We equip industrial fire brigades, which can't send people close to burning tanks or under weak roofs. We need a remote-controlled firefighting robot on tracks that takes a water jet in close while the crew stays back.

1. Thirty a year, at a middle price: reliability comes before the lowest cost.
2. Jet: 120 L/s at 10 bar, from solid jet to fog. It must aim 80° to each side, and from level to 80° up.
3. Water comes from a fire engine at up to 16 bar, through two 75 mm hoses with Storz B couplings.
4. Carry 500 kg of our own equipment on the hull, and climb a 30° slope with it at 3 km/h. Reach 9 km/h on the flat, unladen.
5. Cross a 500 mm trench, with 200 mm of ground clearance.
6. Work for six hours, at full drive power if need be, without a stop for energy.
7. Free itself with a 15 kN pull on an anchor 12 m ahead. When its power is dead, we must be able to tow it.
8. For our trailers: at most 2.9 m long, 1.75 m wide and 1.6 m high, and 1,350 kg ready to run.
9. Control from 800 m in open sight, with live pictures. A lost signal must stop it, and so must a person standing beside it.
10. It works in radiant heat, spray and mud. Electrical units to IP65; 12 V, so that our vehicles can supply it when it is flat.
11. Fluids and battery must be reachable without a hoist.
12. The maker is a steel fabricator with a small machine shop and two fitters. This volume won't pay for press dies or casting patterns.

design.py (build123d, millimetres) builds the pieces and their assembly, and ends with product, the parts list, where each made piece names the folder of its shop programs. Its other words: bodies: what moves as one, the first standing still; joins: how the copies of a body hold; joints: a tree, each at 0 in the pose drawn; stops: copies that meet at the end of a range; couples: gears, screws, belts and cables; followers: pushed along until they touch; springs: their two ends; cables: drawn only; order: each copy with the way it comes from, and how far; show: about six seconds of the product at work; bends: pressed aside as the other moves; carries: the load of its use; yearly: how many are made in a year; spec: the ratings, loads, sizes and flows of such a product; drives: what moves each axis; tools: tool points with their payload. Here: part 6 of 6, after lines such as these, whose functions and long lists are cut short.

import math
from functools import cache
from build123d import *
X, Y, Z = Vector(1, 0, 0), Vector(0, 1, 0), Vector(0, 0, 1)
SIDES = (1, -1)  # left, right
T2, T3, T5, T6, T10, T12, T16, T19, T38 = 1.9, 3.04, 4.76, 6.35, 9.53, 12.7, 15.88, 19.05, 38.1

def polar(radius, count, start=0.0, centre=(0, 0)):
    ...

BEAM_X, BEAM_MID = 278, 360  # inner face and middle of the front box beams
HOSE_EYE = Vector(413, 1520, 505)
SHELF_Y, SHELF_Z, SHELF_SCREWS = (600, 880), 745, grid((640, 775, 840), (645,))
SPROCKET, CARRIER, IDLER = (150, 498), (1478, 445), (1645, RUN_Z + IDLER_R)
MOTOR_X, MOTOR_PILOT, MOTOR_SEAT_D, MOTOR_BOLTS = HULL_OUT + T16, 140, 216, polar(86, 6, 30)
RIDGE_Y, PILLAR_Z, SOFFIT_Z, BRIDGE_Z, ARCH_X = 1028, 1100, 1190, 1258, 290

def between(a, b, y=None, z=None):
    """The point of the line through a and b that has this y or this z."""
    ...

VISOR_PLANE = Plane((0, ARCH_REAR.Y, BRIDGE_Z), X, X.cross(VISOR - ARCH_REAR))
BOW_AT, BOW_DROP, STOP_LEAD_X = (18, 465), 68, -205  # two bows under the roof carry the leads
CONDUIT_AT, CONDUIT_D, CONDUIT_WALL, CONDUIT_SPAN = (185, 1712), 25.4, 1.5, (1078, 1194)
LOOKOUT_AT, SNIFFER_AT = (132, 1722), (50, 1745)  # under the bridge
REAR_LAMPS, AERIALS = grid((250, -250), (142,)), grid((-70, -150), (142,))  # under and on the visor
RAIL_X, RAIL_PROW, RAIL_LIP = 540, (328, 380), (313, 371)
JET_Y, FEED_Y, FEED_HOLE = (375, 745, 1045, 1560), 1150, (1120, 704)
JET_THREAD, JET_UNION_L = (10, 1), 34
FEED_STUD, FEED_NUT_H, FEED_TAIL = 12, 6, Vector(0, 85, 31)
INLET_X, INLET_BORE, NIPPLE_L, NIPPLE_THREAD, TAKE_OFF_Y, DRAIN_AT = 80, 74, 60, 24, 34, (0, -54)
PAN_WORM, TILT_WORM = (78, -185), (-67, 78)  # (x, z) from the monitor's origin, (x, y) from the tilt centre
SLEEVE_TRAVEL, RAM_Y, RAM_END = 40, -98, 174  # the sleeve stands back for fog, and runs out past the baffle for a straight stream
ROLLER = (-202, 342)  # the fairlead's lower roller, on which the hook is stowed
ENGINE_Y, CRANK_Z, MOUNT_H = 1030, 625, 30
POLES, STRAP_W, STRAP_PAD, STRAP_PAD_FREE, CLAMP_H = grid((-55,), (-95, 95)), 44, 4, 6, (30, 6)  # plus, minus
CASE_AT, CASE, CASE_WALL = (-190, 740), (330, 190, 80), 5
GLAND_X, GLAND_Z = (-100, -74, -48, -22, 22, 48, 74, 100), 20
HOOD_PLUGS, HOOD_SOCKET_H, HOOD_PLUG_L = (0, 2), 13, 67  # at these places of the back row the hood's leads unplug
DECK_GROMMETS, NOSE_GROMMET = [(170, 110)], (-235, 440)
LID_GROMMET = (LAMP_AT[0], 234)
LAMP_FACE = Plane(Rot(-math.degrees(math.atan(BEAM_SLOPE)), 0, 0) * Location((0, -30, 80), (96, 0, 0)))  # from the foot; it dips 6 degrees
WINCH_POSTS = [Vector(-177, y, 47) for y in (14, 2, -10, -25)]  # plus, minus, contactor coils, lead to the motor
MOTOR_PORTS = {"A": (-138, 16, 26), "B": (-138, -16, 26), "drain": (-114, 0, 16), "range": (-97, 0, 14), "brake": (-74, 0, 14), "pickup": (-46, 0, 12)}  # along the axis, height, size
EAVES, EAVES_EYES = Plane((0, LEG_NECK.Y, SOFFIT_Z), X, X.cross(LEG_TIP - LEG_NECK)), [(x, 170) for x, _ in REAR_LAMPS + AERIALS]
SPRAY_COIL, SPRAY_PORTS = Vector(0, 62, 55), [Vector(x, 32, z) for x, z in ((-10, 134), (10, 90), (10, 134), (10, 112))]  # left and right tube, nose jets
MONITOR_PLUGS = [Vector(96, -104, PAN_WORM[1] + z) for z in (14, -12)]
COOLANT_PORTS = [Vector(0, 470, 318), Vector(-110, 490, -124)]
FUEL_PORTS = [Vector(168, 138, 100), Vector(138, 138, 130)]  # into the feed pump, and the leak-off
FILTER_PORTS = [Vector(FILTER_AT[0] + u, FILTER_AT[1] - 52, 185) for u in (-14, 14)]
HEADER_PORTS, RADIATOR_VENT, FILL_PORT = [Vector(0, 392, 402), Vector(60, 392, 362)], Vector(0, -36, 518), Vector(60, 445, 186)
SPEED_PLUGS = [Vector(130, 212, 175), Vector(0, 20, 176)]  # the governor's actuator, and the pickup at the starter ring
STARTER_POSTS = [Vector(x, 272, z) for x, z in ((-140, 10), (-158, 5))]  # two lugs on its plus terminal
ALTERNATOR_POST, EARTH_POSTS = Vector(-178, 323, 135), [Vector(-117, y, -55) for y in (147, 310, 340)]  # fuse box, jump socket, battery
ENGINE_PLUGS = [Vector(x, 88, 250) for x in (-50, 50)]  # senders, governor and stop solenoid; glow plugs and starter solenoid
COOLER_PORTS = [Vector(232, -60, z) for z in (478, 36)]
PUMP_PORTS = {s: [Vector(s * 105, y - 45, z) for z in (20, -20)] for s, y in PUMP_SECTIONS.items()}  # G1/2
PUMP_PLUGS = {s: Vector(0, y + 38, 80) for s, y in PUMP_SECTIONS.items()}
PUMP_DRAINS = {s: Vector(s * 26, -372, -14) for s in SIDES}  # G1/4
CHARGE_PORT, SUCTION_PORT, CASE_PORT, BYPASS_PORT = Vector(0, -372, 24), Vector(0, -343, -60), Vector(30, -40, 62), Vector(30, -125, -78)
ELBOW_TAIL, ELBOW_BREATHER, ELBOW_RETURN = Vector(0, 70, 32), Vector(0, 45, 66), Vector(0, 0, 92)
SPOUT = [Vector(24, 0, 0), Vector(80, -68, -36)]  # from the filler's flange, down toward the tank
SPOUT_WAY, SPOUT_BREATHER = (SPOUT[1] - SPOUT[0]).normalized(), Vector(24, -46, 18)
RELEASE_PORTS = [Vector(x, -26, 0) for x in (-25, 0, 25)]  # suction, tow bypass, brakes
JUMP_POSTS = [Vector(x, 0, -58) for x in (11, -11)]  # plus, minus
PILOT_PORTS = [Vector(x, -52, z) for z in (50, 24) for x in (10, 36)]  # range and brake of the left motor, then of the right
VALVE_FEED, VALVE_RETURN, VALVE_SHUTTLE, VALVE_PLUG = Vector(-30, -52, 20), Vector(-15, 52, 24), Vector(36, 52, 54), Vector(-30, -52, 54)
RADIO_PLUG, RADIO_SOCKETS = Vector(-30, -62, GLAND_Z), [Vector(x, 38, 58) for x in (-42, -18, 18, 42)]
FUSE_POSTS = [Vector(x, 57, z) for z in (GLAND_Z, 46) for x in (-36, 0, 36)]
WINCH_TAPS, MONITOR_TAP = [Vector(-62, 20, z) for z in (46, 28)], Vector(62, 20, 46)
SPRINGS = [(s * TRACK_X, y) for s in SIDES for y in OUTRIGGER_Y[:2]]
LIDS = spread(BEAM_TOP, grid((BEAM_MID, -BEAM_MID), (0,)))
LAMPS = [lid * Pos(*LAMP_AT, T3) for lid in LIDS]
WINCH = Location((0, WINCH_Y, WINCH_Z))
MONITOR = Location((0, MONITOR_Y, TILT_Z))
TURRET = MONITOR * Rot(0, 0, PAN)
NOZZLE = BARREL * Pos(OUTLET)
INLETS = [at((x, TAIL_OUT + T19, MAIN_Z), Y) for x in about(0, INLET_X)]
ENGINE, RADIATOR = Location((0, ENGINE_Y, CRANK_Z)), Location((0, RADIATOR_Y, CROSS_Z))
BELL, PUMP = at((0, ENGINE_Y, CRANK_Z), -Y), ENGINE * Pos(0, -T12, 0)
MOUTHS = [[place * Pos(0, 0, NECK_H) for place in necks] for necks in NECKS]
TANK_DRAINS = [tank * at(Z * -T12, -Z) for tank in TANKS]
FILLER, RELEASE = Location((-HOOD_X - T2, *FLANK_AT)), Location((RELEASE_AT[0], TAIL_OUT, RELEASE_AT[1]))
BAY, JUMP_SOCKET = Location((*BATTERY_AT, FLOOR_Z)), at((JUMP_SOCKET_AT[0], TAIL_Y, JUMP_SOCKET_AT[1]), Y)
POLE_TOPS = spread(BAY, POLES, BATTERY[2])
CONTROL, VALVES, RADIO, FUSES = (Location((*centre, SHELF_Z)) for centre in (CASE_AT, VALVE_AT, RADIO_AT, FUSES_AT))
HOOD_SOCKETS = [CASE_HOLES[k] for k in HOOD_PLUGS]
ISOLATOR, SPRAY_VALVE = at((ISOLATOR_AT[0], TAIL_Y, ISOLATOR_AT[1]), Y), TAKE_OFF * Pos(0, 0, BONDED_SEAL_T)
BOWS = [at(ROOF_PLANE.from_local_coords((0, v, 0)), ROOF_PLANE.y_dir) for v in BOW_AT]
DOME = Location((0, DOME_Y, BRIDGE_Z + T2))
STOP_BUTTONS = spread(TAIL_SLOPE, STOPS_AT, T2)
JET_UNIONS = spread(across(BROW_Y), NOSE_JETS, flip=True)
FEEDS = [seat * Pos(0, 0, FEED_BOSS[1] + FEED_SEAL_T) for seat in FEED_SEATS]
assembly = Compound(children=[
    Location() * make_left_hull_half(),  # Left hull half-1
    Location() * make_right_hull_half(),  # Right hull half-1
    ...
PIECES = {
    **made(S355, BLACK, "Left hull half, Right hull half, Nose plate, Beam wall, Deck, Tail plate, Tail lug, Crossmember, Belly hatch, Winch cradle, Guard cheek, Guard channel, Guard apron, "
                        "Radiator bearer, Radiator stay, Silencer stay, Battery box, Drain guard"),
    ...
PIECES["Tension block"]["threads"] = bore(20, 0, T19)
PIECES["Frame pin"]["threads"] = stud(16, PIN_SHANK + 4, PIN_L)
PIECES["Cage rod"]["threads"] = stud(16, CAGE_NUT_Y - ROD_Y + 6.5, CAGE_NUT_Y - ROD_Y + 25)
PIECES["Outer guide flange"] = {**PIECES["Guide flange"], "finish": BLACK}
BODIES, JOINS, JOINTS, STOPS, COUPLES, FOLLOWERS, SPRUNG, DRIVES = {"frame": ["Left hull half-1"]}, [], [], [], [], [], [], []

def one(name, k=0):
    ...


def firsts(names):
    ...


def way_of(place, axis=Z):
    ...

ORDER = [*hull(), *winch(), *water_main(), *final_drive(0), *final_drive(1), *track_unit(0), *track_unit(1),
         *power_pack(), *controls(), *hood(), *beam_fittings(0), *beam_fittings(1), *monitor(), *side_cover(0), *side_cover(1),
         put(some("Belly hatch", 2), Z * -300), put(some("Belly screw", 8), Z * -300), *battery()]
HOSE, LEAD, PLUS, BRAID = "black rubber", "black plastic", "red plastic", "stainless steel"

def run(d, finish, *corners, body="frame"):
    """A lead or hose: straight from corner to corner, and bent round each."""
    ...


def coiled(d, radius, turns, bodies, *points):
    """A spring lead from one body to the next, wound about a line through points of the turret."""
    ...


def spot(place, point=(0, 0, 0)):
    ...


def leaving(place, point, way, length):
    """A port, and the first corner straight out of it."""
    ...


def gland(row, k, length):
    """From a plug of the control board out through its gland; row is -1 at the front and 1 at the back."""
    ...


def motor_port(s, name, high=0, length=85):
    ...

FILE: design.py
def under_roof(x, y, up=0):
    """On the line through the eyes of the roof bows."""
    return between(*(spot(bow, (x, BOW_DROP - up, 0)) for bow in BOWS), y=y)


def up_the_conduit(u, v, top):
    """One of five leads under the roof, up the conduit and into the bridge, so far off its middle."""
    x, y = CONDUIT_AT[0] + u, CONDUIT_AT[1] + v
    return under_roof(x, 1005, -v), under_roof(x, y, -v), (x, y, top)


def aerial_lead(k, *conduit):
    (x, v), eye = AERIALS[k], EAVES.location * Pos(*EAVES_EYES[2 + k])
    return run(5, LEAD, *leaving(RADIO, RADIO_SOCKETS[1 + 2 * k], Z, 130), *up_the_conduit(*conduit), (178 + 14 * k, 1768 + 14 * k, 1248), (x, 1790 + 14 * k, 1243 + 8 * k), (x, 1890, 1250), spot(eye, Z * 22), spot(eye, Z * -35),
               *leaving(VISOR_PLANE.location, (x, v, T2 - 14), -Z, 35)[::-1])


def by_the_wall(s, u, v, *ys):
    """Through the hose eye of side s, so far off its middle."""
    return [(s * (HOSE_EYE.X + u), y, HOSE_EYE.Z + v) for y in ys]


def side_lines(k):
    s, (high, low) = SIDES[k], (spot(PUMP, port) for port in PUMP_PORTS[SIDES[k]])
    x, lamp, (y, z) = s * (MOTOR_X + MOTOR_PORTS["A"][0]), LAMPS[k] * LAMP_FACE.location, FEED_HOLE
    outlet = spot(SPRAY_VALVE, SPRAY_PORTS[k])
    tail = [(HOSE_EYE.X, outlet.Y, 492)] if s > 0 else [(-250, outlet.Y, 492), (-HOSE_EYE.X, outlet.Y, 528)]  # on the right, over the battery's door
    pilots = [run(10, HOSE, *leaving(VALVES, PILOT_PORTS[2 * k + n], -Y, 190 + 22 * n), (s * (MOTOR_X + MOTOR_PORTS[name][0]), 498 - 22 * n, 690), *motor_port(s, name, length=130)[::-1])
              for n, name in enumerate(("range", "brake"))]
    return [
        run(20, HOSE, high, (high.X, 640, high.Z), (x, 440, high.Z), *motor_port(s, "A", 16)[::-1]),
        run(20, HOSE, low, (low.X, 520, low.Z), (x, 430, 560), *motor_port(s, "B", -16, 105)[::-1]),
        run(12, HOSE, *leaving(PUMP, PUMP_DRAINS[s], -Y, 70), (s * 26, 470, SPROCKET[1]), *motor_port(s, "drain", length=258)[::-1]),
        *pilots,
        run(5, LEAD, *gland(-1, (4, 0)[k], (150, 110)[k]), (s * 416, (520, 570)[k], 725), *motor_port(s, "pickup", length=200)[::-1]),
        run(6, LEAD, *gland(-1, (3, 1)[k], 245), (s * BEAM_MID, 435, 730), (s * BEAM_MID, 435, 660), *leaving(LIDS[k], (*LID_GROMMET, -28), Z, 58), spot(lamp, (0, -50, -36))),
        run(12, BRAID, outlet, (outlet.X, outlet.Y, 492), *tail, *by_the_wall(s, 0, -7, 1580), (s * 394, y, 498), (s * 394, y, z),
            (s * 490, y, z), (s * 480, 985, 728), (s * RAIL_X, 985, 668), *leaving(FEEDS[k], FEED_TAIL, Y, 14)[::-1]),
        run(8, HOSE, *leaving(SPRAY_VALVE, SPRAY_PORTS[2 + k], Y, 101 + 19 * k), *by_the_wall(1, 5 - 10 * k, 6 + 19 * k, 1772), *by_the_wall(1, 5 - 10 * k, 6, 1600, 1060 + 14 * k),
            (424, 1000 + 14 * k, 820 + 14 * k), (424, 440 + 14 * k, 820 + 14 * k), *leaving(JET_UNIONS[k], Z * JET_UNION_L, Z, 74 + 14 * k)[::-1]),
    ]


def winch_lead(k, d, finish, *start):
    """Through the nose grommet, and round to the contactor."""
    (x, z), = polar(7.5, 1, 30 - 120 * k, NOSE_GROMMET)
    post, corner = leaving(WINCH, WINCH_POSTS[k], -X, 40 + 13 * k)
    return run(d, finish, *start, (x, start[-1][1], z), (x, 0, z), (corner.X, -30, z + 5), corner, post)


def monitor_lead(k, d, *start):
    """Under the deck, up through its grommet, and into the control unit."""
    x, y = DECK_GROMMETS[0][0] + 6 - 13 * k, DECK_GROMMETS[0][1]
    return run(d, LEAD, *start, (x, start[-1][1], 436), (x, y, 436), (x, y, 540), *leaving(MONITOR, MONITOR_PLUGS[k], X, 80 - 40 * k)[::-1])


PLUS_POLE, MINUS_POLE = (spot(pole, Z * height) for pole, height in zip(POLE_TOPS, CLAMP_H))
BANJOS, FILTER = [spot(mouths[2], (0, 0, 23)) + Z * 18 for mouths in MOUTHS], MOUTHS[0][1]
REAR_LAMP_LEADS = [[(x, 1900, 1240), (x, 1945, 1240), (x, 1990, 1222), spot(VISOR_PLANE.location, (x, REAR_LAMPS[0][1] - 32, -26))] for x in (254, 246, -250)]

# Supply rails
#   12 V battery rail: battery 60 Ah, through its 300 A fuse and the isolator to starter (170 A) and fuse box, on 25 mm2.
#   12 V charging: alternator (60 A), on 10 mm2 through an 80 A fuse of its own to the battery's pole. So the isolator never parts the two;
#     opened, it drops the fuel solenoid, and the engine stops.
#   12 V jump start and charger: socket on the tail plate, on 25 mm2 to the isolator's battery stud and to the engine's earth.
#   12 V winch: 200 A breaker, 25 mm2 to its contactor, 160 A at full pull.
#   12 V monitor: 25 A fuse and relay, 2 x 4 mm2; its control unit holds the bridges of the pan, tilt and pattern motors (8, 12 and 3 A at peak)
#     and reads their position sensors, through the pan motor's lead and the two coiled leads.
#   12 V start and glow: two 40 A relays in the fuse box, 2 x 4 mm2 to the engine.
#   12 V control: 15 A blade fuse in the fuse box, 2.5 mm2 to three pins of J16 of the control board, 8.5 A; the board makes 5 V and 3.3 V (70 mA).
#   12 V drives: a second 15 A blade fuse, 2.5 mm2 to three more pins of J16, 9.4 A at 14.4 V; then the 16 A relays K1 and K2 in series. It feeds the pump coils,
#     the brake and range valves, the fuel solenoid and speed actuator, the winch contactor and the relays of the fuse box. Both rails return on 2 x 2.5 mm2.
#   12 V stop loop: 0.5 A fuse, the two stop buttons (J9), the radio's stop relays (J8) and the coils of K1 and K2, 70 mA. The controller has no part in it.
#     A button on the robot, the one on the transmitter, 0.5 s without signal or a broken lead centres the pumps, sets the brakes, stops the engine and cuts winch and monitor.
# Plugs of the control board; each has a fuse of its own (5 A at most, as its pins, and loaded to 60% at 14.4 V), each output a low-side MOSFET, each coil a diode
#   J1, J5 right and left speed pickup       J2, J4 right and left lamp, 1.7 A     J3 winch contactor, in and out, 1 A    J6 monitor, CAN
#   J7 brake and range valves, 1.2 A each    J8 radio 1 A, and through it the cameras 1.5 A    J10 spray valve, 0.8 A     J11 gas sensor on CAN; rear lamps, 1.7 A
#   J12, J13 right and left pump, ahead and astern, 1.2 A, held by a shunt     J15 start, glow and monitor relays
#   J14 fuel solenoid and speed actuator, 1 A each; engine speed pickup; coolant, oil and fuel level senders. When the engine droops, the controller strokes the pumps back.
#   A tilt sensor on the board itself, 3.3 V, needs no plug: by it the controller stops a climb at 20 degrees unless dry ground is set.
# Between grommets, leads and hoses are tied to each other and to what they pass; the ties are left out
CABLES = [
    *side_lines(0), *side_lines(1),
    # Oil: suction, case drain through the cooler to the filter, pilot feed and return
    run(22, HOSE, BANJOS[0], BANJOS[0] + Z * 95, *leaving(PUMP, SUCTION_PORT, -Z, 60)[::-1]),
    run(16, HOSE, *leaving(PUMP, CASE_PORT, Z, 240), (232, 1100, 985), (232, 1400, 985), *leaving(RADIATOR, COOLER_PORTS[0], -Y, 60)[::-1]),
    run(16, HOSE, *leaving(RADIATOR, COOLER_PORTS[1], -Y, 410), *leaving(FILTER, (0, 46, 24), Y, 70)[::-1]),

    run(10, HOSE, *leaving(PUMP, CHARGE_PORT, -Y, 85), (120, 545, 700), (185, 590, 765), *leaving(VALVES, VALVE_FEED, -Y, 50)[::-1]),
    run(10, HOSE, *leaving(VALVES, VALVE_RETURN, Y, 60), (395, 905, 769), *leaving(FILTER, (46, 0, 24), X, 50)[::-1]),
    # Hand pump: suction, tow bypass and brakes, through the crossmembers
    run(10, HOSE, *leaving(RELEASE, RELEASE_PORTS[0], -Y, 50), (130, 1650, 370), (130, 1000, 370), *leaving(Pos(BANJOS[0]), (0, 18, -18), Y, 120)[::-1]),
    run(10, HOSE, *leaving(RELEASE, RELEASE_PORTS[1], -Y, 70), (250, 1630, 370), (250, 1025, 370), (150, 1025, 440), *leaving(PUMP, BYPASS_PORT, -Z, 60)[::-1]),
    run(10, HOSE, *leaving(RELEASE, RELEASE_PORTS[2], -Y, 70), (370, 1630, 370), (370, 1025, 370), *leaving(VALVES, VALVE_SHUTTLE, Y, 233)[::-1]),
    # Fuel: filler hose and breather, tank to filter, filter to feed pump, leak-off
    run(46, HOSE, *leaving(FILLER, SPOUT[1], SPOUT_WAY, 70), (-315, 1420, 735), *leaving(MOUTHS[1][1], ELBOW_TAIL, Y, 70)[::-1]),
    run(12, HOSE, *leaving(FILLER, SPOUT_BREATHER, -Y, 50), (-315, 1420, 769), *leaving(MOUTHS[1][1], ELBOW_BREATHER, Y, 95)[::-1]),
    run(10, HOSE, BANJOS[1], BANJOS[1] + Z * 150, (-160, 990, 500), (-185, 1040, 560), *leaving(ENGINE, FILTER_PORTS[0], -Y, 60)[::-1]),
    run(10, HOSE, *leaving(ENGINE, FILTER_PORTS[1], -Y, 34), (140, 1074, 810), *leaving(ENGINE, FUEL_PORTS[0], -Y, 94)[::-1]),
    run(8, HOSE, *leaving(ENGINE, FUEL_PORTS[1], -Y, 140), (70, 1020, 795), (-130, 1020, 795), *leaving(MOUTHS[1][1], ELBOW_RETURN, Z, 50)[::-1]),
    # Coolant: radiator, its vent to the header tank, and the filling line
    run(8, HOSE, *leaving(RADIATOR, RADIATOR_VENT, -Y, 115), *leaving(ENGINE, HEADER_PORTS[0], Y, 15)[::-1]),
    run(14, HOSE, *leaving(ENGINE, HEADER_PORTS[1], Y, FILL_PORT.Y - HEADER_PORTS[1].Y), spot(ENGINE, FILL_PORT)),
    *(run(34, HOSE, spot(ENGINE, port), (port.X, spot(RADIATOR, COOLER_PORTS[0]).Y, CRANK_Z + port.Z)) for port in COOLANT_PORTS),
    # Battery, isolator, jump socket, starter, alternator and fuse box. Both plus leads start toward the door, so they follow the battery out
    run(10, PLUS, PLUS_POLE + X * 6, PLUS_POLE + Vector(6, 0, 80), *leaving(ISOLATOR, (-15, 0, -68), -Z, 60)[::-1]),
    run(10, PLUS, *leaving(ISOLATOR, (15, 0, -68), -Z, 240), *leaving(ENGINE, STARTER_POSTS[0], Y, 100)[::-1]),
    run(7, PLUS, PLUS_POLE - X * 7, PLUS_POLE + Vector(-7, 0, 55), (-372, 1700, 540), (-310, 1700, 540), (-310, 1480, 540), (-205, 1300, 600), *leaving(ENGINE, ALTERNATOR_POST, -Y, 53)[::-1]),
    run(10, PLUS, *leaving(ENGINE, STARTER_POSTS[1], Y, 45), (-240, 1347, 630), (-240, 1090, 630), (-205, 1050, 830), (-130, 1005, 835), *leaving(FUSES, FUSE_POSTS[3], Y, 60)[::-1]),
    run(10, LEAD, MINUS_POLE, MINUS_POLE + Z * 50, (-285, 1620, 515), (-285, 1370, 515), *leaving(ENGINE, EARTH_POSTS[2], -X, 50)[::-1]),
    run(10, LEAD, *leaving(ENGINE, EARTH_POSTS[0], -X, 86), (-203, 1095, 590), (-200, 1072, 860), (100, 1000, 855), *leaving(FUSES, FUSE_POSTS[4], Y, 60)[::-1]),
    run(10, PLUS, *leaving(JUMP_SOCKET, JUMP_POSTS[0], -Z, 75), (-360, 1657, 650), *leaving(ISOLATOR, (-15, -5, -60), -Y, 65)[::-1]),
    run(10, LEAD, *leaving(JUMP_SOCKET, JUMP_POSTS[1], -Z, 300), (-330, 1340, 560), *leaving(ENGINE, EARTH_POSTS[1], -X, 50)[::-1]),
    run(9, LEAD, *leaving(FUSES, FUSE_POSTS[5], Y, 110), *leaving(ENGINE, ENGINE_PLUGS[1], -Y, 50)[::-1]),
    *(winch_lead(k, 10, finish, *leaving(FUSES, WINCH_TAPS[k], -X, 36), (2, 408 + 14 * k, SHELF_Z + WINCH_TAPS[k].Z + 12)) for k, finish in enumerate((PLUS, LEAD))),
    monitor_lead(0, 10, *leaving(FUSES, MONITOR_TAP, X, 40), (202, 412, SHELF_Z + MONITOR_TAP.Z)),
    # From the control board
    winch_lead(2, 6, LEAD, gland(-1, 2, 0)[0], (CASE_AT[0] + GLAND_X[2], 448, SHELF_Z + GLAND_Z)),
    monitor_lead(1, 7, *gland(-1, 5, 130), (150, 550, 775), (150, 415, 775)),
    run(6, LEAD, *gland(-1, 6, 110), (-60, 570, 825), (180, 590, 825), *leaving(VALVES, VALVE_PLUG, -Y, 50)[::-1]),
    run(6, LEAD, *gland(-1, 7, 92), (-10, 588, 755), *leaving(RADIO, RADIO_PLUG, -Y, 30)[::-1]),
    *(run(6, LEAD, gland(1, k, 0)[0], spot(socket, Z * -7)) for k, socket in zip(HOOD_PLUGS, HOOD_SOCKETS)),  # the sockets' own tails
    run(7, LEAD, *leaving(HOOD_SOCKETS[0], Z * HOOD_PLUG_L, Z, 30), under_roof(STOP_LEAD_X, 1005), under_roof(STOP_LEAD_X, 1600), *leaving(STOP_BUTTONS[1], (0, -10, -47), -Z, 45)[::-1]),
    run(7, LEAD, *leaving(STOP_BUTTONS[1], (0, 10, -47), -Z, 30), *leaving(STOP_BUTTONS[0], (0, 10, -47), -Z, 30)[::-1]),
    run(6, LEAD, *gland(1, 1, 110), (-420, 940, 700), (-420, 1030, 660), *by_the_wall(-1, 5, 6, 1090, 1600), (-428, 1660, 516), (-428, 1750, 514), (-240, 1750, 476), *leaving(SPRAY_VALVE, SPRAY_COIL, Y, 36)[::-1]),
    run(6, LEAD, *leaving(HOOD_SOCKETS[1], Z * HOOD_PLUG_L, Z, 30), *up_the_conduit(-3, 6.5, 1214), (130, 1775, 1216), *leaving(Location((*SNIFFER_AT, SOFFIT_Z)), (0, 17.5, 0), Z, 24)[::-1]),
    run(4, LEAD, *leaving(Location((*SNIFFER_AT, SOFFIT_Z)), (0, 23, 0), Z, 30), *REAR_LAMP_LEADS[0]),  # branches off in the gas sensor's plug
    run(4, LEAD, *REAR_LAMP_LEADS[1][::-1], *REAR_LAMP_LEADS[2]),
    run(6, LEAD, *gland(1, 3, 110), (-212, 910, 705), (-212, 828, 705), *leaving(PUMP, PUMP_PLUGS[-1], Y, 38)[::-1]),
    run(6, LEAD, *gland(1, 4, 160), *leaving(PUMP, PUMP_PLUGS[1], Y, 30)[::-1]),
    run(7, LEAD, *gland(1, 5, 120), *leaving(ENGINE, ENGINE_PLUGS[0], -Y, 150)[::-1]),
    run(5, LEAD, *leaving(ENGINE, ENGINE_PLUGS[0] + (7, 6, 0), X, 50), spot(ENGINE, SPEED_PLUGS[1] + Z * 40), spot(ENGINE, SPEED_PLUGS[1])),  # three branches from the engine's plug
    run(5, LEAD, *leaving(ENGINE, ENGINE_PLUGS[0] + (0, 6, 7), Z, 22), (130, 1120, 904), *leaving(ENGINE, SPEED_PLUGS[0], -Y, 110)[::-1]),
    run(5, LEAD, *leaving(ENGINE, ENGINE_PLUGS[0] + (-7, 6, 0), -X, 100), (-330, 1010, 760), (-330, 870, 715), *leaving(MOUTHS[1][0], (0, 0, 34), Z, 28)[::-1]),
    run(6, LEAD, *gland(1, 6, 115), *leaving(FUSES, FUSE_POSTS[1], Y, 48)[::-1]),
    run(9, LEAD, *gland(1, 7, 100), *leaving(FUSES, FUSE_POSTS[0], Y, 33)[::-1]),
    # Aerials and cameras, which unplug at the radio
    aerial_lead(0, 0, -2, 1220), aerial_lead(1, 7, -3, 1220),
    run(5, LEAD, *leaving(RADIO, RADIO_SOCKETS[0], Z, 130), *up_the_conduit(-7, -2, 1212), *leaving(Location((*LOOKOUT_AT, SOFFIT_Z)), (0, 20, 0), Z, 22)[::-1]),
    run(6, LEAD, *leaving(RADIO, RADIO_SOCKETS[2], Z, 130), *up_the_conduit(5, 5, 1213), (191, 1790, 1212), *leaving(DOME, (0, 0, 0), -Z, 48)[::-1]),
    # On the monitor: pan motor, coiled lead to the turret, coiled lead to the nozzle
    run(6, LEAD, *leaving(MONITOR, (72, -104, PAN_WORM[1] - 34), X, 56), *leaving(MONITOR, (PAN_WORM[0] + 38, 64, PAN_WORM[1]), X, 34)[::-1]),
    coiled(9, 13, 13, ("frame", "pan"), (50, -92, -149), (40, -100, -126), (-10, -134, -120), (-40, -140, -96), (-10, -118, -84), (10, -92, -64)),
    coiled(6, 8, 17, ("pan", "tilt"), (20, -62, 92), (40, -99, 101), (70, -156, 88), (75, -208, 80), (60, -252, 96), spot(TURRET.inverse() * NOZZLE, (30, RAM_Y - 2, 42))),
    run(12, "light grey plastic", *leaving(WINCH, WINCH_POSTS[3], -X, 62), spot(WINCH, (-239, -44, -36)), spot(WINCH, (-180, -20, -24))),  # contactor to winch motor, in spiral wrap
    # Winch rope, from under the drum over the lower roller, with the slack of its end
    run(6, "#a8956e plastic", spot(WINCH, (22, -19, -33)), (22, -250, 367), (60, -256, 392), (116, -240, 417), (171, -220, 387), (171, -220, 328), (107, -235, 268), (45, -250, 280),
        (18, ROLLER[0] - 27, ROLLER[1] - 38)),
]

product = {
    "name": "Tracked firefighting robot",
    "yearly": 30,
    "pieces": PIECES,
    "bodies": BODIES,
    "joins": JOINS,
    "joints": JOINTS,
    "stops": STOPS,
    "couples": COUPLES,
    "followers": FOLLOWERS,
    "bends": [[one("Bump buffer", k), one("Spring seat", k)] for k in range(len(SPRINGS))],
    "springs": SPRUNG,
    "drives": DRIVES,
    "tools": [{"on": "Nozzle body-1", "at": list((NOZZLE * Pos(0, 0, 260)).position), "payload_kg": 3}],  # the water in outlet and nozzle
    "carries": [{"on": firsts("Left hull half, Right hull half"), "newtons": 4900}],  # the rated load of 500 kg
    "cables": CABLES,
    "order": ORDER,
    "show": [
        {"move": {"engine": 3600, "left track": 360, "right track": 360, "winch": 180, "camera pan": -40}, "seconds": 1.5, "steady": True},
        {"light": True, "seconds": 0.3},
        {"move": {"pan": 95, "camera pan": 60, "camera tilt": 20}, "seconds": 2},
        {"move": {"tilt": -35, "pattern": SLEEVE_TRAVEL}, "seconds": 1.2},
        {"move": {"pan": 0, "tilt": 25, "pattern": 0, "camera pan": 0, "camera tilt": 0}, "seconds": 2},
    ],
    "spec": {
        "size": [1500, None, None],  # over the tracks; the side covers stand 36 proud of each
        "grams": 1100000,
        "volts": 12,
        "ip": 65,  # of the electric units; the engine bay is vented and drained
        "mates": [["Riser flange-1", "PCD 190.5"], ["Inlet nipple-1", "G3"], ["Manifold box-1", "G1/2"]],
        "loads": [{"on": "Nozzle body-1", "newtons": 5400, "way": list(way_of(NOZZLE, -Z))},  # the jet's reaction at 120 L/s and 10 bar; aimed low on wet ground, the tracks hold 75 L/s
                  {"on": "Winch body-1", "newtons": 15000, "way": [0, -1, 0]}, {"on": "Tow lug-1", "newtons": 9000, "way": [0, -1, 0]},
                  {"on": "Tail lug-1", "newtons": 12600, "way": [0, 1, 0]},  # dragged back laden, on locked tracks
                  {"in": "Water main-1", "bar": 16}, {"in": "Manifold box-1", "bar": 16}],
        "flows": [{"of": "water", "bar": 10, "in": list(spot(INLETS[0], Z * NIPPLE_L / 2)), "out": list(spot(NOZZLE, Z * 50)), "bore": 60}],  # the fire engine's valve opens and shuts it
    },
}
